**Background**

An integrator builds automated guided vehicles for single customer sites, mostly machining halls, one or two vehicles at a time. It needs a bare mecanum wheel chassis with 12 inch wheels, for 2,000 kg. It adds its own motors, drivers, battery and deck. The maker is a jobbing machine shop.

**Goals**

- Carry 2,000 kg, centred between the wheels and with deck and equipment counted in, and travel forward, sideways and on the spot.
- Reach at least 1 m/s and accelerate at 0.5 m/s² when laden, on a level floor.
- Keep all four wheels loaded when laden on a floor 10 mm out of plane.
- Let a fitter change a worn roller on site with hand tools and the wheel still on.
- Allow a longer or wider frame for another site without new tooling.
- Cost no more than 14,000 euros to make, without motors, at 50 a year.

**Constraints**

- At most 1,600 mm long, 1,200 mm wide and 350 mm high, and at most 280 kg.
- At least 40 mm of floor clearance beside the wheels, at every point of their travel.
- Each wheel takes the integrator's 48 V servo: 80 mm frame, 1 kW, 3,000 rpm, 3.2 N m, with its own brake. Its face has a 70 mm pilot, four M6 on a 90 mm circle and a 19 mm shaft 40 mm long.
- Each wheel drive takes a peak of 230 N m.
- A battery of 700 x 450 mm in plan hangs in the middle of the chassis.
- The deck is held by M8 screws, and cable trays along the sides by M6. Two radio aerials with 6.4 mm stems stand on one side.
- The floor is concrete, with dust and metal chips on it.
- Tooling may cost 5,000 euros in all. The shop has no welder.

---

### What each wheel has to bear

With the load's centre in the middle, payload and a chassis of about 240 kg put 2,240 x 9.81 / 4 = 5.5 kN on each wheel. For most of the turn a single roller carries all of it, and the contact wanders about 50 mm to each side of the wheel's middle.

Accelerating takes 2,240 x 0.5 = 1.1 kN. Rolling takes about 0.7 kN if I assume 3% of the weight. That is 450 N a wheel, or 68 N m at a radius of 152.5 mm.

### Four wheels on a crooked floor

On a stiff frame, a floor 10 mm out of plane could leave two diagonal wheels with 11 kN each. Every corner therefore becomes a module in which the wheel's carrier slides upright on springs.

| Choice | Taken | Rejected | Why it loses |
|---|---|---|---|
| Floor contact | Four sprung modules | One rocking end | The deck can't lie on corners that rock; it needs a second frame above them |
| Reducer | Inside the wheel | In line, inboard of the wheel | Each wheel moves out 123 mm: 1,316 mm wide against 1,200; modules moved in to suit leave 446 mm for the 450 mm battery |
| Ratio | 40 to 1 | 25 to 1 | 72 N m against the 68 needed |
| Guide | Two sliders in tandem on each rail | One slider on each rail | It takes the overhang as tilting on 57.5 mm of steel |
| Frame | Sawn tubes on milled brackets | Weldment | No welder, and its seats need milling over more than a metre |

Two die springs of 163 N/mm sink 4,905 / 326 = 15 mm under the payload. Polyurethane pads stop the carrier after 25 mm, where the springs bear 8.4 kN. Downward there is only 0.7 mm from the empty ride height, so the springs stay seated.

A floor 10 mm out of plane moves each spring by a quarter of that, 2.5 mm. This changes a wheel's load by 0.8 kN out of 5.5.

### The wheel hangs outside its springs

The springs stand 47 mm from the module's inner face and the wheel's middle 170 mm. With a roller's outer end on the floor, the lever is 173 mm. Each rail takes 5.5 kN x 173 / 2 = 476 N m. Over the 87 mm between its sliders that is 5.5 kN, against 46.7 kN static. On the bump pads it is 8.4 kN. Peak drive on top gives an estimated 12.6 kN, still to be tested.

The carrier is steel, because aluminium wings of the same thickness would bend three times as far and tilt the sliders.

The same overhang bends the two cross beams at each end. On the pads each takes 8.4 kN x 173 / 2 = 727 N m, or about 17 MPa through its screw holes, against a yield of 170 MPa; notches and fatigue there are still to be worked out.

### Drive through the hub

The bought planetary unit gives 3,000 / 40 = 75 rpm, or 1.2 m/s. Its torque is 3.2 x 40 x 0.9 = 115 N m, against 68 needed and the unit's rating of 160. Its nose reaches into the hub, so the wheel's middle lies between its two taper roller bearings.

The motor flange is 14 mm thick, which leaves 2 mm between the 40 mm shaft and the coupling's floor.

### Eight rollers that change from the rim

Eight barrels at 45 degrees each cover slightly more than an eighth of the turn, so the next one lands before the last one leaves. Each runs on two sealed needle bearings, with bronze washers for thrust. With the load at its end, the nearer bearing takes 5.5 x (62 + 76) / 124 = 6.1 kN of its 15 kN static. That is a factor of 2.5, and 1.6 on the bump pads, where handbooks ask 3 of drawn cups: a stronger bearing is needed.

Sleeve, caps, bearings and core form one closed unit. Pockets in the wheel plates are open toward the rim, and a 12 mm axle clamps the unit between them. To change a roller, the fitter jacks the corner, lowers the frame on to a stand, releases the motor's brake, turns that roller to the bottom and cuts the power, so that the brake holds the wheel again. The jack alone isn't enough, because hands go under the module. Its axle then lies 39 mm below the module's lowest point, so both nuts can be reached. The axle draws outward and the roller leaves at the rim.

A plate turned over keeps its hand, so one plate serves both sides of a wheel.

### A frame that stretches with a saw

Side beams are 120 x 70 mm tube, cross beams 120 x 50 mm, all with 6 mm walls. Another frame size needs only other beam lengths. Each beam lies on a bracket's ledge. An insert inside it clamps one wall to the bracket, so the screws don't crush the tube.

Steel beams and brackets would add about 85 kg and pass the mass limit, so both are aluminium.

The cross beams stand in pairs astride the motors, 174 mm apart. This leaves a middle bay of 858 x 562 mm for the battery.

### Made from stock, fifty a year

Patterns for castings would use up the tooling money, and nearly every face would still need milling. The only moulding tool is the one for the rollers' treads. One housing, drilled for a side bracket at both ends, serves all four corners.

| Pieces | Material | Process |
|---|---|---|
| Housing, top block, motor flange, brackets, inserts | Aluminium 6061-T6 | Milled, anodised |
| Beams | Aluminium 6063-T6 tube | Sawn, drilled in a jig, anodised |
| Hub; wheel plates | Aluminium 6061-T6 | Turned; plates also milled at 45 degrees |
| Carrier | Steel C45 | Milled, bored, blackened |
| Bottom plate | Mild steel S235 | Milled, with cups round the guides' ends |
| Outer plate, spring covers | Stainless 304 | Laser cut |
| Spring seats, roller caps | Free-cutting steel | Turned |
| Roller core | Steel C45 | Turned, grooved to key the tread |
| Roller tread | Rubber | Cast on the core, turned |
| Roller axle | 42CrMo4 | Turned, ground |
| Roller sleeve | 100Cr6 | Turned, hardened, ground |
| Loops for the aerials | Mild steel S235 | Laser cut, bent, powder coated |

Reducers, rails with sliders, springs, pads, bearings, nipples and screws are bought.

### Cables and grease

The motors rise and fall with the carriers, so their cables need a loop with 26 mm of slack. Each cross beam has an M6 hole for a clip on the motors' side. Six M6 holes on each side beam take the trays. A grease gun reaches the guides' nipples from below, through notches in the bottom plate. Chips fall out through drain holes in its cups.

### Order of assembly

1. Close the rollers, lay them between the plates on the hub and fit the axles.
2. Fit rails, sliders and carrier to the housing, then bottom plate, reducer and motor flange. Add top block, springs, covers and outer plate.
3. Dowel and screw three brackets to each module.
4. Join each end with its cross beams, then both ends with the side beams. Tighten the beam screws with the modules on a flat table.
5. Add the loops, set the frame on its skid, then add the wheels.

### Check against the brief

| Target | Verdict |
|---|---|
| 2,000 kg | Guides hold by the sums; roller bearings miss the usual factor of 3; roller axles and the cross beams' ends to be worked out; tread life, and the reducer's bearings under the wheel's load, to be tested |
| Forward, sideways, on the spot | Met: diagonal wheels share a hand, and the lowest rollers' axes pass 722 mm from the chassis' middle |
| 1 m/s | Met: 1.2 m/s |
| 0.5 m/s² | 68 N m needed, 115 available; rolling drag to be tested, above all sideways |
| Floor 10 mm out of plane, laden | Met: the lightest wheel keeps 4.7 kN |
| Roller change with the wheel on | Met by the layout |
| Other frame sizes | Met: only beam lengths change |
| 1,600 x 1,200 x 350 mm | Met: 1,437 x 1,070 x 305 mm |
| 280 kg | 240 kg estimated; to be weighed |
| 40 mm clearance | Met over the springs' travel: 47.5 mm where the bump pads touch. To be tested in a hard blow, which squeezes pads and tread and leaves an estimated 41 mm; over 1 mm of tread wear would miss the target, so the treads need that as their wear limit |
| Motor face | Met: 70 mm pilot, four M6 on 90 mm, 19 mm bore with 42 mm of depth for the shaft |
| 230 N m peak | To be tested: above the reducer's 160 N m rating, so its maker must confirm the peak or a stronger unit must replace it |
| Battery bay | Room met: 858 x 562 mm for 700 x 450 mm; the frame has no mounts for the battery, so it hangs from the deck |
| Deck, trays, aerials | Met: eight M8 on each module, six M6 on each side beam, two slotted loops |
| Dust and chips | Sealed bearings and sliders, guarded rail ends; to be tested |
| 14,000 euros | Not costed; served by stock material, the shared housing and plates, and bought guides and reducers; quotes and shop times needed before release |
| 5,000 euros of tooling, no welder | Tooling not costed: one tread mould and drill jigs, both still to be quoted; nothing is welded |

These weak spots stay open:

- The tread is 13.5 mm thick at the belly but only 7.6 mm at the tips. Full load squeezes the tips by an estimated 19 to 24%, so they will wear first. Slimmer core ends are needed, unless the tread's maker confirms this squeeze.
- Empty, the chassis keeps four wheels loaded only on a floor about 5 mm out of plane. The brief asks for 10 mm only when laden.
- The wheels stand 6.5 mm above the deck's seat, and 31.5 mm on the bump pads. A deck wider than 750 mm needs wheel arches or spacers. The integrator has yet to give its deck's width.
- In the carrier, 1.5 mm of steel is left between each spring's pocket and the reducer's bore. Its stress under 4.2 kN a spring must be worked out.
- On the bump pads a cross beam's end takes 727 N m. The screws' grip on the bracket's cheek holds about 0.15 x 22.5 kN x 4 x 46.5 mm = 628 N m, so the insert and its dowels must take the rest. A deck that sags on to the top blocks' inner edges raises the 727 to 924 N m; the dowels' share, with their play, must be calculated for that before release.

One hazard I don't accept: the wheels run free until the motors bring their brakes, and on a slope 240 kg would roll away. The chassis therefore leaves the shop strapped to a timber skid, which is packing and no part of the model. Its two timbers are 160 mm high and 800 mm long, and lie across under the side beams, 500 mm apart. Hanging wheels reach 137.5 + 0.7 = 138.2 mm below these beams, so they clear the floor by 22 mm. The modules' undersides stay open for the key to the motor couplings. A tag on the frame says that the skid stays until all four brakes hold their wheels.

design.py (build123d, millimetres) builds the pieces and their assembly, and ends with product, the parts list, where each made piece names the folder of its shop programs. Its other words: bodies: what moves as one, the first standing still; joins: how the copies of a body hold; joints: a tree, each at 0 in the pose drawn; stops: copies that meet at the end of a range; couples: gears, screws, belts and cables; rolls: how it runs on the floor; springs: their two ends; order: each copy with the way it comes from, and how far; show: about six seconds of the product at work; along: threaded on before the wire is fixed; carries: the load of its use; yearly: how many are made in a year; spec: the ratings, loads, sizes and flows of such a product; tools: tool points with their payload. Part 1 of 2:

FILE: design.py
"""Mecanum wheel AGV chassis for 2,000 kg: a bolted frame on four sprung corner modules, each with a reducer and a 12 inch wheel."""

from math import cos, radians, sin

from build123d import *


# ---------------------------------------------------------------- chassis
WHEEL_R = 152.5
WHEELBASE = 1132
INSIDE = 570  # between the modules, across
TRAVEL, DROOP = 25, 0.7  # of the suspension, up and down from where the empty chassis rides
PAYLOAD = 2000  # kg
LEAD = 0.5  # lead-in chamfer of bores, spigots and dowel holes

# ---------------------------------------------------------------- screws and dowels
PITCH = {5: 0.8, 6: 1, 8: 1.25, 10: 1.5}
TAP_DRILL = {5: 4.2, 6: 5, 8: 6.8, 10: 8.5}
CLEARANCE = {5: 5.5, 6: 6.6, 8: 9, 10: 11}
COUNTERBORE = {5: 9.5, 6: 11, 8: 14.5, 10: 17.5}
COUNTERSINK = {6: 13.6}
CAP_HEAD = {5: 8.5, 6: 10, 8: 13, 10: 16}
SOCKET = {5: 4, 6: 5, 8: 6, 10: 8}
RUN_OUT = 2  # pitches of core hole under a blind thread
DOWEL_D, DOWEL_L, BEAM_DOWEL_L = 8, 24, 30
DOWEL_REAM, DOWEL_DRILL, DOWEL_CORE = 12.5, 14, 7.8  # reamed depth; depth and size of the drilled hole
DOWEL_SLIP = 8.1  # a pair of dowels is tight in one piece; the bracket or top block slips on to it

# ---------------------------------------------------------------- corner module: X along the chassis, Y up from the wheel's axis, Z outward from its inner face
MODULE_L, MODULE_T = 280, 80
LOW, HIGH = -59, 126  # bottom and top of the housing
BLOCK_T, BLOCK_EDGE = 20, 1
TOP = HIGH + BLOCK_T
WINDOW_W, WINDOW_TOP = 100, 78
WELL_W, WELL_Z = 152, 20  # the carrier's well
BAY_W, BAY_Z, BAY_TOP = 242, 32, 109  # the guides' bay; its top is the last stop, 3 mm into the bump pads
RAIL_Z, BED_TOP, BED_R, BED_RELIEF = 28, 108, 6.5, 4.5  # the rails' bed: its two shoulders are their datums, and are relieved at the top
CORNER_R = 10.5  # inside corners
TOP_SCREWS = [(s * x, z) for s in (-1, 1) for x, z in ((51, 10), (84, 10), (84, 66))]  # x, z
TOP_SCREW_SINK, TOP_THREAD = 8.5, 16
TOP_DOWELS = [(-104, 16), (104, 16)]
DECK_HOLES = [(x, z) for x in (-122, 122) for z in (16, 40, 64)] + [(0, 16), (0, 64)]  # M8
BOTTOM_T, BOTTOM_R = 7, 2
BOTTOM_SCREWS = [(x, z) for x in (-131, 131) for z in (12, 67)]
BOTTOM_THREAD = 10.5
OUTER_T, OUTER_R, OUTER_LOW = 2, 2, -54
OUTER_SLOT_W, OUTER_SLOT_TOP, OUTER_SLOT_R = 140, 80, 30  # the carrier's face closes it from behind
OUTER_X, OUTER_THREAD = 131, 7.5
OUTER_LOW_SCREWS = [(x, y) for x in (-OUTER_X, OUTER_X) for y in (-43, 47)]
OUTER_TOP_SCREWS = [(x, HIGH + BLOCK_T / 2) for x in (-OUTER_X, 0, OUTER_X)]

# springs and covers
SPRINGS = [(-49, 47), (49, 47)]  # x, z
SPRING_D, SPRING_BORE, SPRING_FREE, SPRING_RATE = 40, 20, 102, 163  # ISO 10243, heavy; each pair is ground to length within 0.1
SAG = 0.75  # under the empty frame's 230 N a corner: it floats on the springs, which just stay seated at full droop
SPRING_FITTED = SPRING_FREE - SAG
SPRING_POCKET = 41
COVER_D, COVER_T, COVER_EAR, COVER_EAR_R, COVER_BLEND, COVER_PLAY = 54, 6, 28, 10, 12, 0.3
SEAT_D, SEAT_T, SEAT_PIN_D, SEAT_PIN_L = 40.5, 2, 19, 14
SPRING_FLOOR = TOP - COVER_T - SEAT_T - SPRING_FITTED
COVER_SCREWS = [(x + s * COVER_EAR, z) for x, z in SPRINGS for s in (-1, 1)]

# guides: size 20 roller profile rails, each with two low, sealed sliders in tandem (RGL20CA: 46.7 kN static)
# The overhung wheel presses the upper sliders and pulls the lower ones.
GUIDE_X, GUIDE_H = 94, 30
RAIL_L, RAIL_W, RAIL_H, RAIL_WAIST, RAIL_TOP = 202, 20, 21, 14.5, 125
RAIL_HOLES, RAIL_PITCH, RAIL_END, RAIL_SINK, RAIL_THREAD = 6, 30, 26, 8.5, 14
RAIL_Y = [RAIL_TOP - RAIL_END - k * RAIL_PITCH for k in range(RAIL_HOLES)]
RAIL_TOP_SCREWS, RAIL_LOW_SCREWS = ([(x, y) for x in (-GUIDE_X, GUIDE_X) for y in ys] for ys in (RAIL_Y[:1], RAIL_Y[1:]))  # the top holes go through the housing
BED_W = 2 * GUIDE_X + RAIL_W
SLIDER_L, SLIDER_STEEL_L, SLIDER_W, SLIDER_GAP, SLIDER_THREAD = 86, 57.5, 44, 5, 6
UPPER_SLIDER, SLIDER_PITCH = 54, 87
SLIDER_Y = [UPPER_SLIDER, UPPER_SLIDER - SLIDER_PITCH]
SLIDER_HOLES = [(x, y) for x in (-16, 16) for y in (-18, 18)]
SLIDER_SCREWS = [(s * GUIDE_X + x, middle + y) for s in (-1, 1) for middle in SLIDER_Y for x, y in SLIDER_HOLES]
# the guides' ends have room in a slot through the housing's roof, and in a cup of the bottom plate
ROOM_PLAY, ROOM_R, ROOF_SLOT = 1.5, 4.5, 21
ROOMS = [(x, RAIL_Z + GUIDE_H / 2) for x in (-GUIDE_X, GUIDE_X)]  # x, z
CUP_DEEP, CUP_WALL, DRAIN_D = 19, 2, 9  # grit and old grease fall out through a cup's floor
# a nipple under each wing of the carrier feeds the top ports in the two end caps that face each other
PORT_Y, PORT_D, PORT_RING = 33.8, 3, 5.5
GREASE_Z, GREASE_D = 71, 18  # a grease gun reaches it from below, through a notch in the bottom plate
NIPPLES = [(x, GREASE_Z) for x in (-GUIDE_X, GUIDE_X)]  # x, z
PORTS = [(x, y) for x in (-GUIDE_X, GUIDE_X) for y in (SLIDER_Y[0] - PORT_Y, SLIDER_Y[1] + PORT_Y)]
NIPPLE_D, NIPPLE_PITCH, NIPPLE_THREAD, NIPPLE_AF, NIPPLE_HEX, NIPPLE_HEAD, NIPPLE_H = 8, 1, 5.5, 9, 3, 6.5, 10.5  # DIN 71412 A, M8 x 1
WAY_D, WAY_L, WAY_THREAD = NIPPLE_D - NIPPLE_PITCH, 79, 8

# carrier
CARRIER_LOW, CARRIER_TOP, CARRIER_BACK, CARRIER_FACE = -57, 81, 22, 71
BOSS_W, BOSS_Z, BOSS_R = 96, 16, 8  # the boss that reaches into the window
CARRIER_W, CARRIER_EASE = 2 * GUIDE_X - SLIDER_W, 0.5  # one side bears on its sliders as the datum, the other stands clear
WING_W, WING_Z, WING_FACE, WING_SINK = BAY_W - 2, RAIL_Z + GUIDE_H, MODULE_T - 1, 6
WING_R = 11  # its upper corners clear the bay's
RECESS_D = 138  # for the reducer's flange
PAD_D, PAD_SINK, PAD_POCKET, PADS = 20, 5, 20.2, [(-13, 42), (13, 42)]
PAD_H = HIGH - TRAVEL - CARRIER_TOP + PAD_SINK
REBOUND_H, REBOUND_PADS = 6, [(-56, 42), (56, 42)]
REBOUND_SINK = REBOUND_H - (CARRIER_LOW - LOW - DROOP)

# motor flange for an 80 mm frame servo: 70 mm pilot, four M6 on a 90 mm circle, 19 mm shaft; a 40 mm shaft ends 2 mm short of the coupling's floor
FLANGE_T, FLANGE_SINK, FLANGE_THREAD = 14, 8, 7.5
MOTOR_PILOT, MOTOR_CIRCLE, MOTOR_SHAFT = 70, 90, 19
FLANGE_SCREWS = [(x * (BOSS_W / 2 - BOSS_R), y * (BOSS_W / 2 - BOSS_R)) for x in (-1, 1) for y in (-1, 1)]
KEY_D, KEY_HOLE = 9, [(18, 27)]  # x, z: a hex key reaches the coupling's clamp screw from below

# planetary wheel reducer, two stages
RATIO_FIRST, RATIO_SECOND = 8, 5
FIT = 0.04  # play of its pilots
NECK_D, NOSE_D, NOSE_END, INPUT_PILOT_L = 90, 100, 206, 6
MOUNT_D, MOUNT_T, MOUNT_CIRCLE, MOUNT_THREAD = 136, 9, 120, 14
MOUNT_SCREWS = [(MOUNT_CIRCLE / 2 * cos(radians(a)), MOUNT_CIRCLE / 2 * sin(radians(a))) for a in (-30, 0, 30, 150, 180, 210)]
COUPLING_D, COUPLING_Z, COUPLING_L = 54, 17, 27
INPUT_BEARING, INPUT_BEARING_Z = (25, 47, 12), 48  # 6005-2RS
RING_D, RING_Z, STAGE_Z, STAGE_W, DISC_T, MESH = 76, 64, (68, 100), (18, 28), 8, 0.3  # gears at their pitch circles
TAPER, TAPER_Z = (50, 80, 20), (140, 173)  # 32010
SEAL_D, SEAL_T, SEAL_Z = 85, 8, 196
OUTPUT_D, OUTPUT_Z, OUTPUT_CIRCLE, OUTPUT_SCREWS, OUTPUT_THREAD = 70, 213, 50, 8, 15

# ---------------------------------------------------------------- frame
BEAM_H, SIDE_W, CROSS_W, BEAM_R = 120, 70, 50, 1.5
BEAM_WALL = 6
BRACKET_L, BRACKET_W, BRACKET_BASE, BRACKET_EDGE, LEDGE, BEAM_GAP = 108, 87, 37, 1, 22, 3
RELIEF_R, RELIEF_DIP = 10.5, 3.5  # the cutter's run-out in the ledge's corner
SIDE_Y, SIDE_Z = 45, 83  # middle and outer face of the side beam, on the module
CROSS_Y, CROSS_X = 33, 137  # and of a cross beam
SIDE_L = WHEELBASE - MODULE_L - 2 * (BRACKET_BASE + BEAM_GAP)
CROSS_L = INSIDE - 2 * (BRACKET_BASE + BEAM_GAP)
INSERT_L = BRACKET_L - BRACKET_BASE - BEAM_GAP
INSERT_PLAY, INSERT_CORNER, INSERT_EDGE = 3, 2, 1.5  # room for the bore and corners of a tube to EN 755-8
JOINT_X = BRACKET_L - INSERT_L / 2
BEAM_SCREWS = [(x, y) for x in (-22, 22) for y in (-41, 41)] + [(0, 0)]
BEAM_DOWELS = [(0, -41), (0, 41)]  # they pin the insert to the bracket through the tube's inner wall, and back up the screws' grip
BEAM_DOWEL_HOLE = 8.3  # in the tube, with play, so that the beam lies on the ledge
BEAM_SCREW_L = 60
BEAM_SINK = BRACKET_W - BEAM_SCREW_L
BASE_SINK, BASE_THREAD, CHEEK_THREAD = 11, 22, 25
# in a bracket's base: height above the beam's middle, depth behind its outer face
SIDE_BASE_SCREWS, SIDE_BASE_DOWELS = [(y, d) for y in (-40, 43) for d in (17, 59)], [(20, 17), (-5, 59)]
CROSS_BASE_SCREWS, CROSS_BASE_DOWELS = [(y, d) for y in (-43, 23) for d in (12, 38)], [(-8, 15), (-8, 75)]
TRAY_PITCH, TRAY_HOLES = 120, 6
LOOP_X, LOOP_W, LOOP_DEEP, LOOP_H, LOOP_T, LOOP_R, LOOP_RISE = (52, 167), 102, 40, 80, 3, 3, 28
LOOP_SLOT = (18, 8)
LOOP_TAB, LOOP_TAB_H, LOOP_SCREW = 30, 40, 20
LOOP_SCREW_X = LOOP_W / 2 - LOOP_SCREW
LOOP_SCREW_Y = BEAM_H / 2 + LOOP_RISE - LOOP_H + LOOP_TAB_H / 2

# ---------------------------------------------------------------- wheel: Z outward from its middle
WHEEL_Z, WHEEL_W = 170, 160
PLATE_D, PLATE_T, PLATE_EDGE, PLATE_CIRCLE, PLATE_SINK = 290, 26, 2.5, 155, 9
HUB_D, SPIGOT_D, SPIGOT_L, SPIGOT_PLAY = 174, 120, 8, 0.1
HUB_BORE = NOSE_D + 2  # the reducer's nose leads the wheel on to its pilot
WAIST_D, WAIST_L, WAIST_RAMP = 168, 42, 9  # clears the rollers' bellies
HUB_L = WHEEL_W - 2 * PLATE_T
HUB_THREAD, HUB_DOWEL_R, HUB_PILOT_L = 20, 73, 6
DISH_D, DISH_DEEP, DISH_R, DISH_LIP, DISH_SINK = 100, 15, 6, 3, 9
ROLLERS, SLANT, ROLLER_CIRCLE_R = 8, 45, 119
ROLLER_L, ROLLER_END_R, TREAD_EDGE = 156, 22.1, 1.5
ROLLER_R = WHEEL_R - ROLLER_CIRCLE_R
CORE_D, CORE_END_D, CORE_BAND, CORE_NECK_S = 40, 29, 30, 55  # leaves 13.5 mm of tread, which 5.5 kN squeeze by about 14%, and 7.6 mm at the tips
GROOVE_W, GROOVES = 4, [(0, 37), (25, 34), (45, 29)]  # place along the axle, root diameter: they key the tread
SEAT_S, NUT_S, NUT_POCKET = 81, 93, 28  # along the axle, from the roller's middle
SCOOP_R, SCOOP_MOUTH_R, SCOOP_L, SCOOP_FILLET = 24.5, 33.5, 40, 3
AXLE_D, AXLE_PLAY, AXLE_L, AXLE_BODY_L, AXLE_THREAD, AXLE_RELIEF, AXLE_RELIEF_D = 12, 0.05, 216, 184, 10, 3, 7.8
AXLE_SOCKET, AXLE_SOCKET_L, AXLE_PILOT_D, AXLE_PILOT_L = 5, 5, 5.1, 7  # a key holds the axle's inner end against the lock nuts
RACE_D, RACE_PLAY, SLEEVE_BORE, SLEEVE_EDGE = 16, 0.03, 12.2, 0.3  # the hard sleeve that the needles and their seals run on
CAP_D, CAP_T, CAP_BORE = 34, 2, 12.1  # the flange stands clear of the tread's end, which bulges under load
CAP_NECK_D, CAP_L, CAP_FLOOR, CAP_SEAT = 21.5, 8, 2, RACE_D - RACE_PLAY - 0.03  # pressed on the sleeve
CAP_S = SEAT_S - 0.05  # a roller slides in between its seats with 0.1 of play, which the nuts take up
SLEEVE_L = 2 * (CAP_S - CAP_FLOOR)
NEEDLE_D, NEEDLE_L, NEEDLE_S = 22, 20, 52  # HK1620-2RS, 15 kN static
NEEDLE_SEAT, CORE_BORE = NEEDLE_D - 0.02, 20  # N6 press fit for a drawn cup in steel, against a shoulder
THRUST_BORE, THRUST_D, THRUST_T, END_FLOAT = 22, 28, 2, 0.5  # oil-filled bronze; the float is that before the nuts squeeze the sleeve
CORE_L = 2 * (CAP_S - CAP_T - THRUST_T) - END_FLOAT
TREAD_MOUTH = 31  # the tread's ends hood the thrust washers
WASHER_T = 2

# name, end, side, hand of the wheel, angle of its first roller
CORNERS = [("near left", -1, -1, 1, 29), ("near right", 1, -1, -1, 0), ("far left", -1, 1, -1, 33), ("far right", 1, 1, 1, 0)]


# ---------------------------------------------------------------- features that many pieces share
def face(origin, normal):
    """The place of a hole or a screw: Z points out of the material."""
    return Plane(origin, z_dir=normal).location


def on_top(spots, y):
    return [face((x, y, z), (0, 1, 0)) for x, z in spots]


def on_bottom(spots, y):
    return [face((x, y, z), (0, -1, 0)) for x, z in spots]


def on_front(spots, z):
    return [face((x, y, z), (0, 0, 1)) for x, y in spots]


def on_back(spots, z):
    return [face((x, y, z), (0, 0, -1)) for x, y in spots]


def ring(d, count, start=0):
    return [(d / 2 * cos(radians(start + 360 * k / count)), d / 2 * sin(radians(start + 360 * k / count))) for k in range(count)]


def turned(outline):
    """A body of revolution about Z, from its (radius, z) corners."""
    with BuildPart() as body:
        with BuildSketch(Plane.XZ):
            Polygon(*outline, align=None)
        revolve(axis=Axis.Z)
    return body.part


def stepped(*steps):
    """A hole as a solid: (diameter, depth) for each step, from z = 0 downward."""
    outline, z = [(0, 0)], 0
    for d, depth in steps:
        outline += [(d / 2, -z), (d / 2, -depth)]
        z = depth
    return turned(outline + [(0, -z)])


def tapped(m, depth):
    return stepped((m, depth), (TAP_DRILL[m], depth + RUN_OUT * PITCH[m]))


def counterbored(m, sink, depth):
    return stepped((COUNTERBORE[m], sink), (CLEARANCE[m], depth))


def countersunk(m, depth):
    rim, r = COUNTERSINK[m] / 2, CLEARANCE[m] / 2
    return turned([(0, 0), (rim, 0), (r, r - rim), (r, -depth), (0, -depth)])


def chamfered(d, depth):
    return turned([(0, 0), (d / 2 + LEAD, 0), (d / 2, -LEAD), (d / 2, -depth), (0, -depth)])


def dowel_hole(d=DOWEL_D):
    r, core = d / 2, DOWEL_CORE / 2
    return turned([(0, 0), (r + LEAD, 0), (r, -LEAD), (r, -DOWEL_REAM), (core, -DOWEL_REAM), (core, -DOWEL_DRILL), (0, -DOWEL_DRILL)])


def holes(hole, places):
    return [place * hole for place in places]


def rims(part, d):
    return part.edges().filter_by(GeomType.CIRCLE).filter_by(lambda edge: abs(2 * edge.radius - d) < 0.01)


def base_spots(spots, hand=1, x=0):
    """Places on the back of a bracket's base, facing along its beam."""
    return [face((hand * x, y, -depth), (hand, 0, 0)) for y, depth in spots]


def side_seat(hand):
    return Pos(hand * MODULE_L / 2, SIDE_Y, SIDE_Z)


def cross_seat(hand):
    return Pos(hand * CROSS_X, CROSS_Y, 0) * Rot(0, hand * 90, 0)


def bracket_spots(seat, spots):
    return [seat(hand) * spot for hand in (1, -1) for spot in base_spots(spots, hand)]


def roller_seat(k, hand):
    """Roller k in its wheel: Z along the axle toward the outer plate, X away from the hub."""
    return Rot(0, 0, 360 * k / ROLLERS) * Pos(ROLLER_CIRCLE_R, 0, 0) * Rot(-hand * SLANT, 0, 0)


PLATE_SCREWS = ring(PLATE_CIRCLE, ROLLERS, 180 / ROLLERS)
HUB_SCREWS = ring(OUTPUT_CIRCLE, OUTPUT_SCREWS)
MOTOR_HOLES = ring(MOTOR_CIRCLE, 4, 45)
COLUMN = (MODULE_L - BAY_W) / 2
BASE = (Align.CENTER, Align.MIN)


# ---------------------------------------------------------------- corner module
def level(y):
    """A sketch plane at height y of the module that looks down: its x and y are the module's x and z."""
    return Plane((0, y, 0), x_dir=(1, 0, 0), z_dir=(0, -1, 0))


def guide_room(grow=0.0):
    """Room for a rail and its slider, seen along the rail."""
    with BuildSketch() as room:
        RectangleRounded(SLIDER_W + 2 * (ROOM_PLAY + grow), GUIDE_H + 2 * (ROOM_PLAY + grow), ROOM_R + grow)
    return room.sketch


def make_housing():
    room = guide_room()
    with BuildPart() as housing:
        with BuildSketch(), Locations((0, LOW)):
            Rectangle(MODULE_L, HIGH - LOW, align=BASE)
        extrude(amount=MODULE_T)
        with BuildSketch(Plane.XY.offset(WELL_Z)), Locations((0, LOW)):  # the carrier's well
            Rectangle(WELL_W, HIGH - LOW, align=BASE)
        extrude(amount=MODULE_T, mode=Mode.SUBTRACT)
        for width, top, z in ((BAY_W, BAY_TOP, BAY_Z), (WINDOW_W, WINDOW_TOP, 0)):  # the guides' bay, the motor's window
            with BuildSketch(Plane.XY.offset(z)) as opening:
                with Locations((0, LOW)):
                    Rectangle(width, top - LOW, align=BASE)
                fillet(opening.vertices().group_by(Axis.Y)[-1], CORNER_R)
            extrude(amount=MODULE_T, mode=Mode.SUBTRACT)
        with BuildSketch(Plane.XY.offset(RAIL_Z)):  # the rails' bed
            with Locations((0, LOW)):
                Rectangle(BED_W, BED_TOP - BED_R - LOW, align=BASE)
            with Locations((0, BED_TOP - BED_R)):
                SlotOverall(BED_W + 2 * BED_RELIEF, 2 * BED_R)
        extrude(amount=BAY_Z - RAIL_Z, mode=Mode.SUBTRACT)
        with BuildSketch(level(HIGH)), Locations(*ROOMS):  # the upper sliders rise into the roof
            add(room)
        extrude(amount=ROOF_SLOT, mode=Mode.SUBTRACT)
        add(holes(tapped(5, RAIL_THREAD), on_front(RAIL_LOW_SCREWS, RAIL_Z)), mode=Mode.SUBTRACT)
        add(holes(stepped((5, RAIL_Z)), on_front(RAIL_TOP_SCREWS, RAIL_Z)), mode=Mode.SUBTRACT)
        add(holes(tapped(5, OUTER_THREAD), on_front(OUTER_LOW_SCREWS, MODULE_T)), mode=Mode.SUBTRACT)
        add(holes(tapped(8, TOP_THREAD), on_top(TOP_SCREWS, HIGH)), mode=Mode.SUBTRACT)
        add(holes(tapped(6, BOTTOM_THREAD), on_bottom(BOTTOM_SCREWS, LOW)), mode=Mode.SUBTRACT)
        # both ends take a side bracket, so one housing serves all four corners
        add(holes(tapped(10, BASE_THREAD), bracket_spots(side_seat, SIDE_BASE_SCREWS) + bracket_spots(cross_seat, CROSS_BASE_SCREWS)), mode=Mode.SUBTRACT)
        add(holes(dowel_hole(), bracket_spots(side_seat, SIDE_BASE_DOWELS) + bracket_spots(cross_seat, CROSS_BASE_DOWELS) + on_top(TOP_DOWELS, HIGH)), mode=Mode.SUBTRACT)
    return housing.part


def cover_outline(grow=0.0):
    with BuildSketch() as outline:
        Circle(COVER_D / 2 + grow)
        with Locations((-COVER_EAR, 0), (COVER_EAR, 0)):
            Circle(COVER_EAR_R + grow)
        fillet(outline.vertices().filter_by(lambda corner: abs(corner.Y) > 1), COVER_BLEND - grow)
    return outline.sketch


def make_top_block():
    recess = cover_outline(COVER_PLAY)
    with BuildPart() as block:
        with BuildSketch(level(TOP)):
            Rectangle(MODULE_L, MODULE_T, align=BASE)
        extrude(amount=BLOCK_T)
        chamfer(block.edges().group_by(Axis.Y)[-1], BLOCK_EDGE)
        with BuildSketch(level(TOP)), Locations(*SPRINGS):  # the covers lie flush
            add(recess)
        extrude(amount=COVER_T, mode=Mode.SUBTRACT)
        add(holes(stepped((SPRING_POCKET, BLOCK_T)), on_top(SPRINGS, TOP)), mode=Mode.SUBTRACT)
        chamfer(rims(block, SPRING_POCKET).group_by(Axis.Y)[-1], LEAD)
        add(holes(stepped((6, BLOCK_T)), on_top(COVER_SCREWS, TOP)), mode=Mode.SUBTRACT)
        add(holes(stepped((8, BLOCK_T)), on_top(DECK_HOLES, TOP)), mode=Mode.SUBTRACT)
        add(holes(counterbored(8, TOP_SCREW_SINK, BLOCK_T), on_top(TOP_SCREWS, TOP)), mode=Mode.SUBTRACT)
        add(holes(tapped(5, OUTER_THREAD), on_front(OUTER_TOP_SCREWS, MODULE_T)), mode=Mode.SUBTRACT)
        add(holes(dowel_hole(DOWEL_SLIP), on_bottom(TOP_DOWELS, HIGH)), mode=Mode.SUBTRACT)
    return block.part


def bottom_outline():
    with BuildSketch() as outline:
        RectangleRounded(MODULE_L, MODULE_T, BOTTOM_R, align=BASE)
        with Locations(*NIPPLES):
            Circle(GREASE_D / 2, mode=Mode.SUBTRACT)
            Rectangle(GREASE_D, GREASE_D, align=BASE, mode=Mode.SUBTRACT)
    return outline.sketch


def make_bottom_plate():
    """Its two cups guard the guides' lower ends. Its upper face is z = 0."""
    outline, cup, room = bottom_outline(), guide_room(CUP_WALL), guide_room()
    with BuildPart() as plate:
        extrude(outline, amount=BOTTOM_T)
        for shape, depth, mode in ((cup, CUP_DEEP + CUP_WALL, Mode.ADD), (room, CUP_DEEP, Mode.SUBTRACT)):
            with BuildSketch(), Locations(*ROOMS):
                add(shape)
            extrude(amount=depth, mode=mode)
        add(holes(stepped((DRAIN_D, CUP_WALL)), on_back(ROOMS, CUP_DEEP)), mode=Mode.SUBTRACT)
        add(holes(countersunk(6, BOTTOM_T), on_front(BOTTOM_SCREWS, BOTTOM_T)), mode=Mode.SUBTRACT)
        add(holes(stepped((KEY_D, BOTTOM_T)), on_front(KEY_HOLE, BOTTOM_T)), mode=Mode.SUBTRACT)
    return plate.part


def make_outer_plate():
    with BuildPart() as plate:
        with BuildSketch() as blank:
            with Locations((0, OUTER_LOW)):
                Rectangle(MODULE_L, TOP - OUTER_LOW, align=BASE)
                Rectangle(OUTER_SLOT_W, OUTER_SLOT_TOP - OUTER_LOW, align=BASE, mode=Mode.SUBTRACT)  # the reducer rises in this slot
            fillet(blank.vertices().group_by(Axis.Y)[1], OUTER_SLOT_R)
            fillet(blank.vertices().filter_by(lambda corner: not OUTER_LOW + 1 < corner.Y < TOP - 1), OUTER_R)
            with Locations(*OUTER_LOW_SCREWS, *OUTER_TOP_SCREWS):
                Circle(CLEARANCE[5] / 2, mode=Mode.SUBTRACT)
        extrude(amount=OUTER_T)
    return plate.part


def make_spring_cover():
    outline = cover_outline()
    with BuildPart() as cover:
        extrude(outline, amount=COVER_T)
        add(holes(countersunk(6, COVER_T), on_front([(-COVER_EAR, 0), (COVER_EAR, 0)], COVER_T)), mode=Mode.SUBTRACT)
    return cover.part


def make_spring_seat():
    with BuildPart() as seat:
        with BuildSketch(Plane.XZ):
            Rectangle(SEAT_D / 2, SEAT_T, align=Align.MIN)
            Rectangle(SEAT_PIN_D / 2, SEAT_T + SEAT_PIN_L, align=Align.MIN)
        revolve(axis=Axis.Z)
        chamfer(rims(seat, SEAT_PIN_D).sort_by(Axis.Z)[-1], 2 * LEAD)
        chamfer(rims(seat, SEAT_D).sort_by(Axis.Z)[-1], LEAD)
    return seat.part


def wing_outline():
    with BuildSketch() as outline:
        with Locations((0, CARRIER_LOW)):
            Rectangle(WING_W, CARRIER_TOP - CARRIER_LOW, align=BASE)
        fillet(outline.vertices().group_by(Axis.Y)[-1], WING_R)
    return outline.sketch


def make_carrier():
    wings = wing_outline()
    with BuildPart() as carrier:
        with BuildSketch(Plane.XY.offset(WING_Z)):
            add(wings)
        extrude(amount=WING_FACE - WING_Z)
        with BuildSketch(Plane.XY.offset(CARRIER_BACK)), Locations((CARRIER_EASE / 2, CARRIER_LOW)):  # body
            Rectangle(CARRIER_W - CARRIER_EASE, CARRIER_TOP - CARRIER_LOW, align=BASE)
        extrude(amount=WING_Z - CARRIER_BACK)
        with BuildSketch(Plane.XY.offset(BOSS_Z)) as boss:
            with Locations((0, CARRIER_LOW)):
                Rectangle(BOSS_W, BOSS_W / 2 - CARRIER_LOW, align=BASE)
            fillet(boss.vertices().group_by(Axis.Y)[-1], BOSS_R)
        extrude(amount=CARRIER_BACK - BOSS_Z)
        with Locations((0, 0, WING_FACE)):
            CounterBoreHole(NECK_D / 2, RECESS_D / 2, WING_FACE - CARRIER_FACE)
        chamfer(rims(carrier, NECK_D).sort_by(Axis.Z)[-1], 2 * LEAD)
        add(holes(stepped((KEY_D, -CARRIER_LOW)), on_bottom(KEY_HOLE, CARRIER_LOW)), mode=Mode.SUBTRACT)
        add(holes(stepped((SPRING_POCKET, CARRIER_TOP - SPRING_FLOOR)), on_top(SPRINGS, CARRIER_TOP)), mode=Mode.SUBTRACT)
        chamfer(rims(carrier, SPRING_POCKET).group_by(Axis.Y)[-1], LEAD)
        add(holes(stepped((PAD_POCKET, PAD_SINK)), on_top(PADS, CARRIER_TOP)), mode=Mode.SUBTRACT)
        add(holes(stepped((PAD_POCKET, REBOUND_SINK)), on_bottom(REBOUND_PADS, CARRIER_LOW)), mode=Mode.SUBTRACT)
        add(holes(tapped(8, MOUNT_THREAD), on_front(MOUNT_SCREWS, CARRIER_FACE)), mode=Mode.SUBTRACT)
        add(holes(counterbored(5, WING_SINK, WING_FACE - WING_Z), on_front(SLIDER_SCREWS, WING_FACE)), mode=Mode.SUBTRACT)
        add(holes(stepped((NIPPLE_D, WAY_THREAD), (WAY_D, WAY_L)), on_bottom(NIPPLES, CARRIER_LOW)), mode=Mode.SUBTRACT)
        add(holes(stepped((PORT_D, GREASE_Z - WING_Z)), on_back(PORTS, WING_Z)), mode=Mode.SUBTRACT)
        add(holes(tapped(5, FLANGE_THREAD), on_back(FLANGE_SCREWS, BOSS_Z)), mode=Mode.SUBTRACT)
    return carrier.part


def make_motor_flange():
    with BuildPart() as flange:
        with BuildSketch():
            RectangleRounded(BOSS_W, BOSS_W, BOSS_R)
            Circle(MOTOR_PILOT / 2, mode=Mode.SUBTRACT)
        extrude(amount=FLANGE_T)
        chamfer(rims(flange, MOTOR_PILOT), LEAD)
        add(holes(stepped((6, FLANGE_T)), on_front(MOTOR_HOLES, FLANGE_T)), mode=Mode.SUBTRACT)
        add(holes(counterbored(5, FLANGE_SINK, FLANGE_T), on_front(FLANGE_SCREWS, FLANGE_T)), mode=Mode.SUBTRACT)
    return flange.part


# ---------------------------------------------------------------- frame: X along the beam, Y up from its middle, Z = 0 its outer face
def bracket(width, screws, dowels):
    """A base that is screwed to the housing, a cheek behind the beam and a ledge under it."""
    floor, corner = -BEAM_H / 2, (Align.MIN, Align.MIN)
    cheek, in_cheek = BRACKET_W - width, on_front([(JOINT_X + x, y) for x, y in BEAM_SCREWS], -width)
    with BuildPart() as body:
        with BuildSketch(), Locations((0, floor - LEDGE)):
            Rectangle(BRACKET_L, BEAM_H + LEDGE, align=corner)
        extrude(amount=-BRACKET_W)
        with BuildSketch():
            with Locations((BRACKET_BASE, floor + RELIEF_R - RELIEF_DIP)):
                Rectangle(BRACKET_L, BEAM_H, align=corner)
            with Locations((BRACKET_BASE + RELIEF_R, floor)):
                Rectangle(BRACKET_L, BEAM_H, align=corner)
            with Locations((BRACKET_BASE + RELIEF_R, floor + RELIEF_R - RELIEF_DIP)):
                Circle(RELIEF_R)
        extrude(amount=-width, mode=Mode.SUBTRACT)
        chamfer(body.edges().group_by(Axis.Z)[-1], BRACKET_EDGE)  # also leads the beam on to the ledge
        add(holes(stepped((10, cheek)), in_cheek), mode=Mode.SUBTRACT)
        if cheek > CHEEK_THREAD:  # room for the screws' plain shanks
            add(holes(stepped((CLEARANCE[10], cheek - CHEEK_THREAD)), in_cheek), mode=Mode.SUBTRACT)
        add(holes(counterbored(10, BASE_SINK, BRACKET_BASE), base_spots(screws, x=BRACKET_BASE)), mode=Mode.SUBTRACT)
        add(holes(dowel_hole(DOWEL_SLIP), base_spots(dowels, -1) + on_front([(JOINT_X + x, y) for x, y in BEAM_DOWELS], -width)), mode=Mode.SUBTRACT)
    return body.part


def make_side_bracket_right():
    return bracket(SIDE_W, SIDE_BASE_SCREWS, SIDE_BASE_DOWELS)


def make_side_bracket_left():
    return mirror(make_side_bracket_right(), Plane.YZ)


def make_cross_bracket_right():
    return bracket(CROSS_W, CROSS_BASE_SCREWS, CROSS_BASE_DOWELS)


def make_cross_bracket_left():
    return mirror(make_cross_bracket_right(), Plane.YZ)


def at_ends(length, spots):
    return [(s * (length - INSERT_L) / 2 + x, y) for s in (-1, 1) for x, y in spots]


TRAYS = [((k - (TRAY_HOLES - 1) / 2) * TRAY_PITCH, -SIDE_W / 2) for k in range(TRAY_HOLES)]
LOOP_HOLES = [(-x + s * LOOP_SCREW_X, LOOP_SCREW_Y) for x in LOOP_X for s in (-1, 1)]


def beam(length, width, m6):
    """A tube; the screws' heads pass its outer wall and bear on the inserts."""
    with BuildPart() as tube:
        with BuildSketch(Plane.YZ), Locations((0, -width / 2)):
            RectangleRounded(BEAM_H, width, BEAM_R)
            Rectangle(BEAM_H - 2 * BEAM_WALL, width - 2 * BEAM_WALL, mode=Mode.SUBTRACT)
        extrude(amount=length / 2, both=True)
        add(holes(counterbored(10, BEAM_WALL, width), on_front(at_ends(length, BEAM_SCREWS), 0)), mode=Mode.SUBTRACT)
        add(holes(chamfered(BEAM_DOWEL_HOLE, BEAM_WALL), on_back(at_ends(length, BEAM_DOWELS), -width)), mode=Mode.SUBTRACT)
        add(holes(chamfered(6, BEAM_WALL), m6), mode=Mode.SUBTRACT)
    return tube.part


def make_near_beam():
    return beam(SIDE_L, SIDE_W, on_top(TRAYS, BEAM_H / 2))


def make_far_beam():
    return beam(SIDE_L, SIDE_W, on_top(TRAYS, BEAM_H / 2) + on_front(LOOP_HOLES, 0))


def make_cross_beam():
    return beam(CROSS_L, CROSS_W, on_back([(0, 0)], -CROSS_W))  # for a cable clip, on the motors' side


def insert_outline():
    with BuildSketch() as outline:
        Rectangle(INSERT_L, BEAM_H - 2 * BEAM_WALL - INSERT_PLAY)
        chamfer(outline.vertices(), INSERT_CORNER)  # lead-in
    return outline.sketch


def insert(width):
    """Its back, z = 0, clamps the tube's inner wall to the bracket; it touches no other wall."""
    outline, thick = insert_outline(), width - 2 * BEAM_WALL - INSERT_PLAY
    with BuildPart() as block:
        extrude(outline, amount=thick)
        chamfer(block.edges().group_by(Axis.Z)[0], INSERT_EDGE)
        add(holes(counterbored(10, BEAM_SINK - BEAM_WALL - INSERT_PLAY, thick), on_front(BEAM_SCREWS, thick)), mode=Mode.SUBTRACT)
        add(holes(dowel_hole(), on_back(BEAM_DOWELS, 0)), mode=Mode.SUBTRACT)
    return block.part


def make_side_insert():
    return insert(SIDE_W)


def make_cross_insert():
    return insert(CROSS_W)


def make_loop():
    """Its top is at y = 0 and its two tabs lie on z = 0."""
    bend, half = LOOP_R + LOOP_T, LOOP_W / 2
    with BuildPart() as loop:
        with BuildSketch(Plane.XY.offset(bend)) as arch:
            for inset, mode in ((0, Mode.ADD), (LOOP_T, Mode.SUBTRACT)):
                with Locations((0, -LOOP_H)):
                    Rectangle(LOOP_W - 2 * inset, LOOP_H - inset, align=BASE, mode=mode)
            fillet(arch.vertices().group_by(Axis.Y)[1], LOOP_R)
            fillet(arch.vertices().group_by(Axis.Y)[-1], bend)
        extrude(amount=LOOP_DEEP)
        with BuildSketch(level(LOOP_TAB_H - LOOP_H)):  # tabs
            with BuildLine():
                FilletPolyline((half - LOOP_TAB, 0), (half, 0), (half, 2 * bend), radius=bend)
                FilletPolyline((half - LOOP_TAB, LOOP_T), (half - LOOP_T, LOOP_T), (half - LOOP_T, 2 * bend), radius=LOOP_R)
                Line((half - LOOP_TAB, 0), (half - LOOP_TAB, LOOP_T))
                Line((half, 2 * bend), (half - LOOP_T, 2 * bend))
            make_face()
            mirror(about=Plane.YZ)
        extrude(amount=LOOP_TAB_H)
        with BuildSketch(level(0)), Locations((0, bend + LOOP_DEEP / 2)):
            SlotOverall(*LOOP_SLOT)
        extrude(amount=LOOP_T, mode=Mode.SUBTRACT)
        add(holes(stepped((CLEARANCE[6], LOOP_T)), on_back([(s * LOOP_SCREW_X, LOOP_TAB_H / 2 - LOOP_H) for s in (-1, 1)], 0)), mode=Mode.SUBTRACT)
    return loop.part


# ---------------------------------------------------------------- wheel
def scoop():
    """Room for a roller's end in a wheel plate: a cone round the axle, open toward the rim."""
    with BuildPart() as room:
        with BuildSketch(Plane.YZ) as section:
            Polygon((0, SEAT_S), (0, SEAT_S - SCOOP_L), (SCOOP_MOUTH_R, SEAT_S - SCOOP_L), (SCOOP_R, SEAT_S), align=None)
            fillet(section.vertices().group_by(Axis.Y)[-1].sort_by(Axis.X)[-1], SCOOP_FILLET)
        half = section.sketch
        revolve(axis=Axis.Z, revolution_arc=180)
        extrude(half + mirror(half, Plane.XZ, mode=Mode.PRIVATE), amount=ROLLER_R, dir=(1, 0, 0))
    return room.part


def plate_seats(hand):
    return [Pos(0, 0, -HUB_L / 2) * roller_seat(k, hand) for k in range(ROLLERS)]


def make_wheel_plate_right():
    """Its inner face is z = 0. One wheel has two plates of the same hand."""
    seats, room, mouth, r = plate_seats(1), scoop(), NUT_S + 2 * PLATE_T, AXLE_D / 2
    # the nut's pocket and the axle's hole, which has a lead-in at both ends
    pocket = turned([(0, SEAT_S), (r + LEAD, SEAT_S), (r, SEAT_S + LEAD), (r, NUT_S - LEAD), (r + LEAD, NUT_S), (NUT_POCKET / 2, NUT_S), (NUT_POCKET / 2, mouth), (0, mouth)])
    with BuildPart() as plate:
        with BuildSketch():
            Circle(PLATE_D / 2)
            Circle(SPIGOT_D / 2, mode=Mode.SUBTRACT)
        extrude(amount=PLATE_T)
        chamfer(rims(plate, PLATE_D).sort_by(Axis.Z)[-1], PLATE_EDGE)
        chamfer([*rims(plate, SPIGOT_D), rims(plate, PLATE_D).sort_by(Axis.Z)[0]], 2 * LEAD)
        add(holes(room, seats), mode=Mode.SUBTRACT)
        add(holes(pocket, seats), mode=Mode.SUBTRACT)
        add(holes(counterbored(8, PLATE_SINK, PLATE_T), on_front(PLATE_SCREWS, PLATE_T)), mode=Mode.SUBTRACT)
        add(holes(dowel_hole(), on_back([(HUB_DOWEL_R, 0)], 0)), mode=Mode.SUBTRACT)
    return plate.part


def make_wheel_plate_left():
    return mirror(make_wheel_plate_right(), Plane.XZ)


HUB_SEAT = OUTPUT_Z - WHEEL_Z  # the face that lies on the reducer's output
DISH_FLOOR = WHEEL_W / 2 - DISH_DEEP
WAIST = [(HUB_D / 2, -WAIST_L / 2 - WAIST_RAMP), (WAIST_D / 2, -WAIST_L / 2), (WAIST_D / 2, WAIST_L / 2), (HUB_D / 2, WAIST_L / 2 + WAIST_RAMP)]


def make_hub():
    spigot, end, web = (SPIGOT_D - SPIGOT_PLAY) / 2, HUB_L / 2, HUB_SEAT - HUB_PILOT_L
    with BuildPart() as hub:
        with BuildSketch(Plane.XZ):
            Polygon((0, HUB_SEAT), (OUTPUT_D / 2, HUB_SEAT), (OUTPUT_D / 2, web), (HUB_BORE / 2, web), (HUB_BORE / 2, -end - SPIGOT_L),
                    (spigot, -end - SPIGOT_L), (spigot, -end), (HUB_D / 2, -end), *WAIST, (HUB_D / 2, end), (spigot, end), (spigot, WHEEL_W / 2),
                    (DISH_D / 2, WHEEL_W / 2), (DISH_D / 2, DISH_FLOOR), (0, DISH_FLOOR), align=None)
        revolve(axis=Axis.Z)
        fillet(rims(hub, DISH_D).sort_by(Axis.Z)[0], DISH_R)
        fillet(rims(hub, DISH_D).sort_by(Axis.Z)[-1], DISH_LIP)
        spigots, barrel = rims(hub, 2 * spigot).sort_by(Axis.Z), rims(hub, HUB_D).sort_by(Axis.Z)
        chamfer([spigots[0], spigots[-1], barrel[0], barrel[-1], rims(hub, HUB_BORE).sort_by(Axis.Z)[0], rims(hub, OUTPUT_D).sort_by(Axis.Z)[0]], 2 * LEAD)
        add(holes(counterbored(8, DISH_SINK, DISH_FLOOR - HUB_SEAT), on_front(HUB_SCREWS, DISH_FLOOR)), mode=Mode.SUBTRACT)
        add(holes(tapped(8, HUB_THREAD), on_front(PLATE_SCREWS, end) + on_back(PLATE_SCREWS, -end)), mode=Mode.SUBTRACT)
        add(holes(dowel_hole(), on_front([(HUB_DOWEL_R, 0)], end) + on_back([(HUB_DOWEL_R, 0)], -end)), mode=Mode.SUBTRACT)  # they line up the two plates' axle holes
    return hub.part


def core_section():
    """Half of the core's section, without its bore: a band, two cones and two necks, with the grooves."""
    with BuildSketch() as section:
        Polygon((0, 0), (CORE_D / 2, 0), (CORE_D / 2, CORE_BAND / 2), (CORE_END_D / 2, CORE_NECK_S), (CORE_END_D / 2, CORE_L / 2), (0, CORE_L / 2), align=None)
        with Locations(*[(root / 2, s) for s, root in GROOVES]):
            Rectangle(CORE_D, GROOVE_W, align=(Align.MIN, Align.CENTER), mode=Mode.SUBTRACT)
        mirror(about=Plane.XZ)
    return section.sketch


def make_roller_core():
    section = core_section()
    with BuildPart() as core:
        with BuildSketch(Plane.XZ):
            add(section)
        revolve(axis=Axis.Z)
        with Locations(face((0, 0, CORE_L / 2), (0, 0, 1)), face((0, 0, -CORE_L / 2), (0, 0, -1))):
            CounterBoreHole(CORE_BORE / 2, NEEDLE_SEAT / 2, CORE_L / 2 - NEEDLE_S)
        chamfer([rims(core, NEEDLE_SEAT).sort_by(Axis.Z)[end] for end in (0, -1)], LEAD)
    return core.part


def make_roller_tread(stock=0):
    """The arc makes the eight rollers one round wheel. stock: what the casting has on it before it is turned."""
    section, end = core_section(), ROLLER_L / 2
    first, last = (ROLLER_END_R + stock, -end), (ROLLER_END_R + stock, end)
    with BuildPart() as tread:
        with BuildSketch(Plane.XZ):
            with BuildLine():
                Polyline(first, (TREAD_MOUTH / 2, -end), (CORE_END_D / 2, -CORE_L / 2), (0, -CORE_L / 2), (0, CORE_L / 2), (CORE_END_D / 2, CORE_L / 2), (TREAD_MOUTH / 2, end), last)
                ThreePointArc(first, (ROLLER_R + stock, 0), last)
            make_face()
            add(section, mode=Mode.SUBTRACT)
        revolve(axis=Axis.Z)
        fillet(rims(tread, 2 * (ROLLER_END_R + stock)), TREAD_EDGE)
    return tread.part


def make_roller_axle():
    r, body, end, thread = (AXLE_D - AXLE_PLAY) / 2, AXLE_BODY_L / 2, AXLE_L / 2, AXLE_THREAD / 2
    with BuildPart() as axle:
        with BuildSketch(Plane.XZ):
            Polygon((0, 0), (r, 0), (r, body - LEAD), (r - LEAD, body), (AXLE_RELIEF_D / 2, body), (AXLE_RELIEF_D / 2, body + AXLE_RELIEF),
                    (thread, body + AXLE_RELIEF), (thread, end - 2 * LEAD), (thread - 2 * LEAD, end), (0, end), align=None)
            mirror(about=Plane.XZ)
        revolve(axis=Axis.Z)
        add(holes(stepped((AXLE_PILOT_D, AXLE_PILOT_L)), on_back([(0, 0)], -end)), mode=Mode.SUBTRACT)
        with BuildSketch(Plane.XY.offset(-end)):
            RegularPolygon(AXLE_SOCKET / 2, 6, major_radius=False)
        extrude(amount=AXLE_SOCKET_L, mode=Mode.SUBTRACT)
    return axle.part


def make_roller_sleeve():
    with BuildPart() as race:
        with BuildSketch():
            Circle((RACE_D - RACE_PLAY) / 2)
            Circle(SLEEVE_BORE / 2, mode=Mode.SUBTRACT)
        extrude(amount=SLEEVE_L / 2, both=True)
        chamfer(race.edges().filter_by(GeomType.CIRCLE), SLEEVE_EDGE)
    return race.part


def make_roller_cap():
    """Pressed on the sleeve, it makes the roller one closed unit. Its flange takes the thrust, and its neck is a labyrinth before the bearing's seal. Its outer face is z = 0."""
    with BuildPart() as cap:
        with BuildSketch(Plane.XZ):
            Rectangle(CAP_D / 2, CAP_T, align=Align.MIN)
            Rectangle(CAP_NECK_D / 2, CAP_L, align=Align.MIN)
        revolve(axis=Axis.Z)
        with Locations((0, 0, CAP_L)):
            CounterBoreHole(CAP_BORE / 2, CAP_SEAT / 2, CAP_L - CAP_FLOOR)
        chamfer(rims(cap, CAP_D).sort_by(Axis.Z)[0], 2 * LEAD)
        chamfer([rims(cap, CAP_BORE).sort_by(Axis.Z)[0], rims(cap, CAP_SEAT).sort_by(Axis.Z)[-1], rims(cap, CAP_NECK_D).sort_by(Axis.Z)[-1]], LEAD)
    return cap.part


# ---------------------------------------------------------------- bought units
def sleeve(bore, outside, z0, z1):
    return turned([(bore / 2, z0), (outside / 2, z0), (outside / 2, z1), (bore / 2, z1)])


def make_reducer_case():
    """Input pilot, neck with the key's hole, mounting flange and nose, with the ring gear."""
    pilot, neck, mount = (MOTOR_PILOT - FIT) / 2, (NECK_D - FIT) / 2, CARRIER_FACE + MOUNT_T
    start, mouth, bearing, taper = BOSS_Z - INPUT_PILOT_L, COUPLING_D / 2 + 2, INPUT_BEARING[1] / 2, TAPER[1] / 2
    with BuildPart() as case:
        with BuildSketch(Plane.XZ):
            Polygon((mouth, start), (pilot - LEAD, start), (pilot, start + LEAD), (pilot, BOSS_Z + LEAD), (neck - 1, BOSS_Z + LEAD), (neck, BOSS_Z + LEAD + 1), (neck, CARRIER_FACE),
                    (NOSE_D / 2, CARRIER_FACE), (NOSE_D / 2, NOSE_END - 1), (NOSE_D / 2 - 1, NOSE_END), (SEAL_D / 2, NOSE_END), (SEAL_D / 2, SEAL_Z), (taper, SEAL_Z),
                    (taper, TAPER_Z[1]), (taper - 4, TAPER_Z[1]), (taper - 4, TAPER_Z[0] + TAPER[2]), (taper, TAPER_Z[0] + TAPER[2]), (taper, TAPER_Z[0] - 2),
                    (RING_D / 2, TAPER_Z[0] - 2), (RING_D / 2, RING_Z), (bearing - 3, RING_Z), (bearing - 3, INPUT_BEARING_Z + INPUT_BEARING[2]),
                    (bearing, INPUT_BEARING_Z + INPUT_BEARING[2]), (bearing, INPUT_BEARING_Z - 2), (mouth, INPUT_BEARING_Z - 2), align=None)
        revolve(axis=Axis.Z)
        with BuildSketch(Plane.XY.offset(CARRIER_FACE)):
            Circle(MOUNT_D / 2)
            Rectangle(MOUNT_D, NOSE_D + 2, mode=Mode.INTERSECT)
            Circle(neck, mode=Mode.SUBTRACT)
            with Locations(*MOUNT_SCREWS):
                Circle(CLEARANCE[8] / 2, mode=Mode.SUBTRACT)
        extrude(amount=mount - CARRIER_FACE)
        add(holes(stepped((KEY_D, -LOW)), on_bottom(KEY_HOLE, LOW)), mode=Mode.SUBTRACT)
    return case.part


def sun_d(ratio):
    return RING_D / (ratio - 1)

def planets(stage, ratio):
    """Three planets on pins in their carrier's disc."""
    z, width, sun = STAGE_Z[stage], STAGE_W[stage], sun_d(ratio)
    with BuildPart() as carrier:
        with BuildSketch(Plane.XY.offset(z)), PolarLocations((RING_D + sun) / 4, 3):
            Circle((RING_D - sun) / 4 - MESH)
        extrude(amount=width)
        with BuildSketch(Plane.XY.offset(z - 1)), PolarLocations((RING_D + sun) / 4, 3):
            Circle(6)
        extrude(amount=width + 2)
        with BuildSketch(Plane.XY.offset(z + width + 1)):
            Circle(RING_D / 2 - 3)
        extrude(amount=DISC_T)
    return carrier.part


def make_reducer_input():
    """The slit clamp coupling for the motor's shaft, with the first sun."""
    # its clamp screw comes with it and isn't drawn
    bore, _, width = INPUT_BEARING
    face_z, back, seat = COUPLING_Z, COUPLING_Z + COUPLING_L, INPUT_BEARING_Z
    with BuildPart() as shaft:
        with BuildSketch(Plane.XZ):
            Polygon((MOTOR_SHAFT / 2 + LEAD, face_z), (COUPLING_D / 2 - 1, face_z), (COUPLING_D / 2, face_z + 1), (COUPLING_D / 2, back), (bore / 2 + 3, back), (bore / 2 + 3, seat),
                    (bore / 2, seat), (bore / 2, seat + width + 2), (sun_d(RATIO_FIRST) / 2, seat + width + 2), (sun_d(RATIO_FIRST) / 2, STAGE_Z[0] + STAGE_W[0]), (0, STAGE_Z[0] + STAGE_W[0]),
                    (0, back), (MOTOR_SHAFT / 2, back), (MOTOR_SHAFT / 2, face_z + LEAD), align=None)
        revolve(axis=Axis.Z)
        with BuildSketch(Plane.XY.offset(face_z)):
            Rectangle(COUPLING_D, 2, rotation=20)
        extrude(amount=COUPLING_L - 8, mode=Mode.SUBTRACT)
    return shaft.part


def make_reducer_stage():
    """The first stage's planets and carrier, with the second sun."""
    with BuildPart() as stage:
        add(planets(0, RATIO_FIRST))
        with BuildSketch(Plane.XY.offset(STAGE_Z[1] + STAGE_W[1])):
            Circle(sun_d(RATIO_SECOND) / 2)
        extrude(amount=STAGE_Z[0] + STAGE_W[0] + 2 - STAGE_Z[1] - STAGE_W[1])
    return stage.part


def make_reducer_output():
    """The second stage's planets and carrier, with the output shaft and flange."""
    start, bore, flange = STAGE_Z[1] + STAGE_W[1] + 2, TAPER[0] / 2, TAPER_Z[1] + TAPER[2]
    with BuildPart() as output:
        with BuildSketch(Plane.XZ):
            Polygon((0, start), (bore + 4, start), (bore + 4, TAPER_Z[0]), (bore, TAPER_Z[0]), (bore, flange), (bore + 4, flange), (bore + 4, flange + 1), ((OUTPUT_D - FIT) / 2, flange + 1),
                    ((OUTPUT_D - FIT) / 2, OUTPUT_Z - LEAD), ((OUTPUT_D - FIT) / 2 - LEAD, OUTPUT_Z), (0, OUTPUT_Z), align=None)
        revolve(axis=Axis.Z)
        add(planets(1, RATIO_SECOND))
        add(holes(stepped((8, OUTPUT_THREAD)), on_front(HUB_SCREWS, OUTPUT_Z)), mode=Mode.SUBTRACT)
    return output.part


def make_reducer_cup():
    bore, outside, width = TAPER
    return turned([(outside / 2 - 6, 0), (outside / 2, 0), (outside / 2, width - 4), (outside / 2 - 1.5, width - 4)])


def make_reducer_cone():
    bore, outside, width = TAPER
    return turned([(bore / 2, 1), (outside / 2 - 5.75, 1), (outside / 2 - 1.55, width - 4), (bore / 2 + 6, width), (bore / 2, width)])


def make_reducer_bearing_outer():
    bore, outside, width = INPUT_BEARING
    return sleeve((bore + outside) / 2, outside, 0, width)


def make_reducer_bearing_inner():
    bore, outside, width = INPUT_BEARING
    return sleeve(bore, (bore + outside) / 2 - 0.1, 0, width)


def make_reducer_seal():
    lip, rim = OUTPUT_D / 2 - 0.8, SEAL_D / 2  # the lip presses on the shaft
    return turned([(rim, 0), (rim, SEAL_T), (lip + 1, SEAL_T), (lip, 2), (lip + 2, 1), (lip + 2.5, SEAL_T - 2), (rim - 2, SEAL_T - 2), (rim - 2, 0)])


def rail_section(play=0.0):
    """The rail seen along its length, with a waist between its tracks. Its underside is y = 0."""
    side, waist, top = RAIL_W / 2 + play, RAIL_WAIST / 2 + play, RAIL_H + play
    with BuildSketch() as section:
        Polygon((0, 0), (side, 0), (side, 9), (waist, 11.5), (waist, 14.5), (side, 17), (side, top - 1), (side - 1, top), (0, top), align=None)
        mirror(about=Plane.YZ)
    return section.sketch


def make_guide_rail():
    # flush caps come with it and close its counterbores for the wipers; they aren't drawn
    section = rail_section()
    with BuildPart() as rail:
        with BuildSketch(Plane.XZ.offset(-RAIL_TOP)):
            add(section)
        extrude(amount=RAIL_L)
        add(holes(counterbored(5, RAIL_SINK, RAIL_H), on_front([(0, y) for y in RAIL_Y], RAIL_H)), mode=Mode.SUBTRACT)
    return rail.part


def make_guide_slider():
    """A steel block on recirculating rollers, with sealed end caps. Each cap has a grease port on top; the one that is used is pierced and takes an O-ring."""
    # the O-rings come with it and are drawn as part of the caps
    track, upward, cap_top = rail_section(0.15), (Align.CENTER, Align.CENTER, Align.MIN), GUIDE_H - 2
    port = sleeve(PORT_D, PORT_RING, cap_top, GUIDE_H)
    with BuildPart() as slider:
        with Locations((0, 0, SLIDER_GAP)):
            Box(SLIDER_W, SLIDER_STEEL_L, GUIDE_H - SLIDER_GAP, align=upward)
        chamfer(slider.edges().filter_by(Axis.Y).group_by(Axis.Z)[-1], 2 * LEAD)
        with Locations((0, 0, SLIDER_GAP)):
            Box(SLIDER_W - 2, SLIDER_L, cap_top - SLIDER_GAP, align=upward)
        with BuildSketch(Plane.XZ):
            add(track)
        extrude(amount=SLIDER_L / 2, both=True, mode=Mode.SUBTRACT)
        with Locations((0, -PORT_Y), (0, PORT_Y)):
            add(port)
        add(holes(stepped((5, SLIDER_THREAD)), on_front(SLIDER_HOLES, GUIDE_H)), mode=Mode.SUBTRACT)
    return slider.part


def make_grease_nipple():
    """Its hexagon stands on z = 0."""
    bead = NIPPLE_HEAD / 2
    with BuildPart() as nipple:
        Cylinder(NIPPLE_D / 2, NIPPLE_THREAD, align=(Align.CENTER, Align.CENTER, Align.MAX))
        chamfer(nipple.edges().group_by(Axis.Z)[0], 0.6)
        with BuildSketch():
            RegularPolygon(NIPPLE_AF / 2, 6, major_radius=False, rotation=30)
        extrude(amount=NIPPLE_HEX)
        with BuildSketch(Plane.XZ), Locations((0, NIPPLE_HEX)):  # half the head
            Polygon((0, 0), (3, 0), (2.45, 1.4), (2.45, 2.8), (bead, 3.8), (bead, 4.9), (1.6, NIPPLE_H - NIPPLE_HEX), (0, NIPPLE_H - NIPPLE_HEX), align=None)
        revolve(axis=Axis.Z)
        with Locations((0, 0, NIPPLE_H)):
            Cylinder(1, 1, mode=Mode.SUBTRACT)
            with Locations((0, 0, -0.9)):
                Sphere(0.9)  # the ball that closes it
        with Locations((0, 0, -NIPPLE_THREAD)):
            Cylinder(1.25, NIPPLE_THREAD + NIPPLE_HEX, align=(Align.CENTER, Align.CENTER, Align.MIN), mode=Mode.SUBTRACT)
    return nipple.part


def make_spring():
    return sleeve(SPRING_BORE, SPRING_D, 0, SPRING_FITTED)


def make_bump_pad():
    with BuildPart() as pad:
        with BuildSketch():
            Circle(PAD_D / 2)
        extrude(amount=PAD_H)
        fillet(pad.edges().sort_by(Axis.Z)[-1], 3)
    return pad.part


def make_rebound_pad():
    with BuildPart() as pad:
        with BuildSketch():
            Circle(PAD_D / 2)
        extrude(amount=REBOUND_H)
        fillet(pad.edges().sort_by(Axis.Z)[-1], 1)
    return pad.part


def make_needle_bearing():
    return sleeve(RACE_D, NEEDLE_D, 0, NEEDLE_L)  # cup, needles and two lip seals as one ring


def make_thrust_washer():
    return sleeve(THRUST_BORE, THRUST_D, 0, THRUST_T)


# ---------------------------------------------------------------- standard parts
def with_socket(outline, across, top, depth):
    with BuildPart() as screw:
        add(turned(outline))
        with BuildSketch(Plane.XY.offset(top)):
            RegularPolygon(across / 2, 6, major_radius=False)
        extrude(amount=-depth, mode=Mode.SUBTRACT)
    return screw.part


def shank(m, length):
    return [(0, -length), (m / 2 - 0.6, -length), (m / 2, 0.6 - length)]


def make_cap_screw(m, length):  # ISO 4762
    head = CAP_HEAD[m] / 2
    return with_socket(shank(m, length) + [(m / 2, 0), (head, 0), (head, 0.9 * m), (head - 0.09 * m, m), (0, m)], SOCKET[m], m, 0.55 * m)


def make_countersunk_screw(m, length):  # ISO 10642
    head = 1.12 * m
    return with_socket(shank(m, length) + [(m / 2, m / 2 - head), (head, 0), (0, 0)], m * 2 // 3, 0, 0.44 * m)


def make_button_screw(m, length):  # ISO 7380
    head, high = {5: 4.75, 6: 5.25}[m], 0.55 * m
    return with_socket(shank(m, length) + [(m / 2, 0), (head, 0), (head, 0.15 * high), (0.9 * head, 0.4 * high), (0.68 * head, 0.78 * high), (0.45 * head, high), (0, high)], m - 2, high, 0.7 * high)


def make_dowel(length):  # ISO 2338
    r = DOWEL_D / 2
    return turned([(0, 0), (r - 0.8, 0), (r, 0.8), (r, length - 0.8), (r - 0.8, length), (0, length)])


def make_washer():  # ISO 7089 M10
    return sleeve(10.5, 20, 0, WASHER_T)


def make_lock_nut():  # ISO 7040 M10
    with BuildPart() as nut:
        with BuildSketch():
            RegularPolygon(8, 6, major_radius=False)
        extrude(amount=11.4)
        add(turned([(5, 0), (8, 0), (9.3, 1), (9.3, 7.4), (8, 8.4), (7.5, 8.4), (7.5, 10.3), (6.4, 11.4), (5, 11.4)]), mode=Mode.INTERSECT)
    return nut.part


# ---------------------------------------------------------------- places
def at(frames, spots):
    return [frame * spot for frame in frames for spot in spots]


def sunk(places, depth):
    return [place * Pos(0, 0, -depth) for place in places]


def upright(origin, outward):
    """A frame with Y up and Z outward."""
    return Plane(origin, x_dir=Vector(0, 0, 1).cross(Vector(outward)), z_dir=outward).location


FLIP = Rot(180, 0, 0)
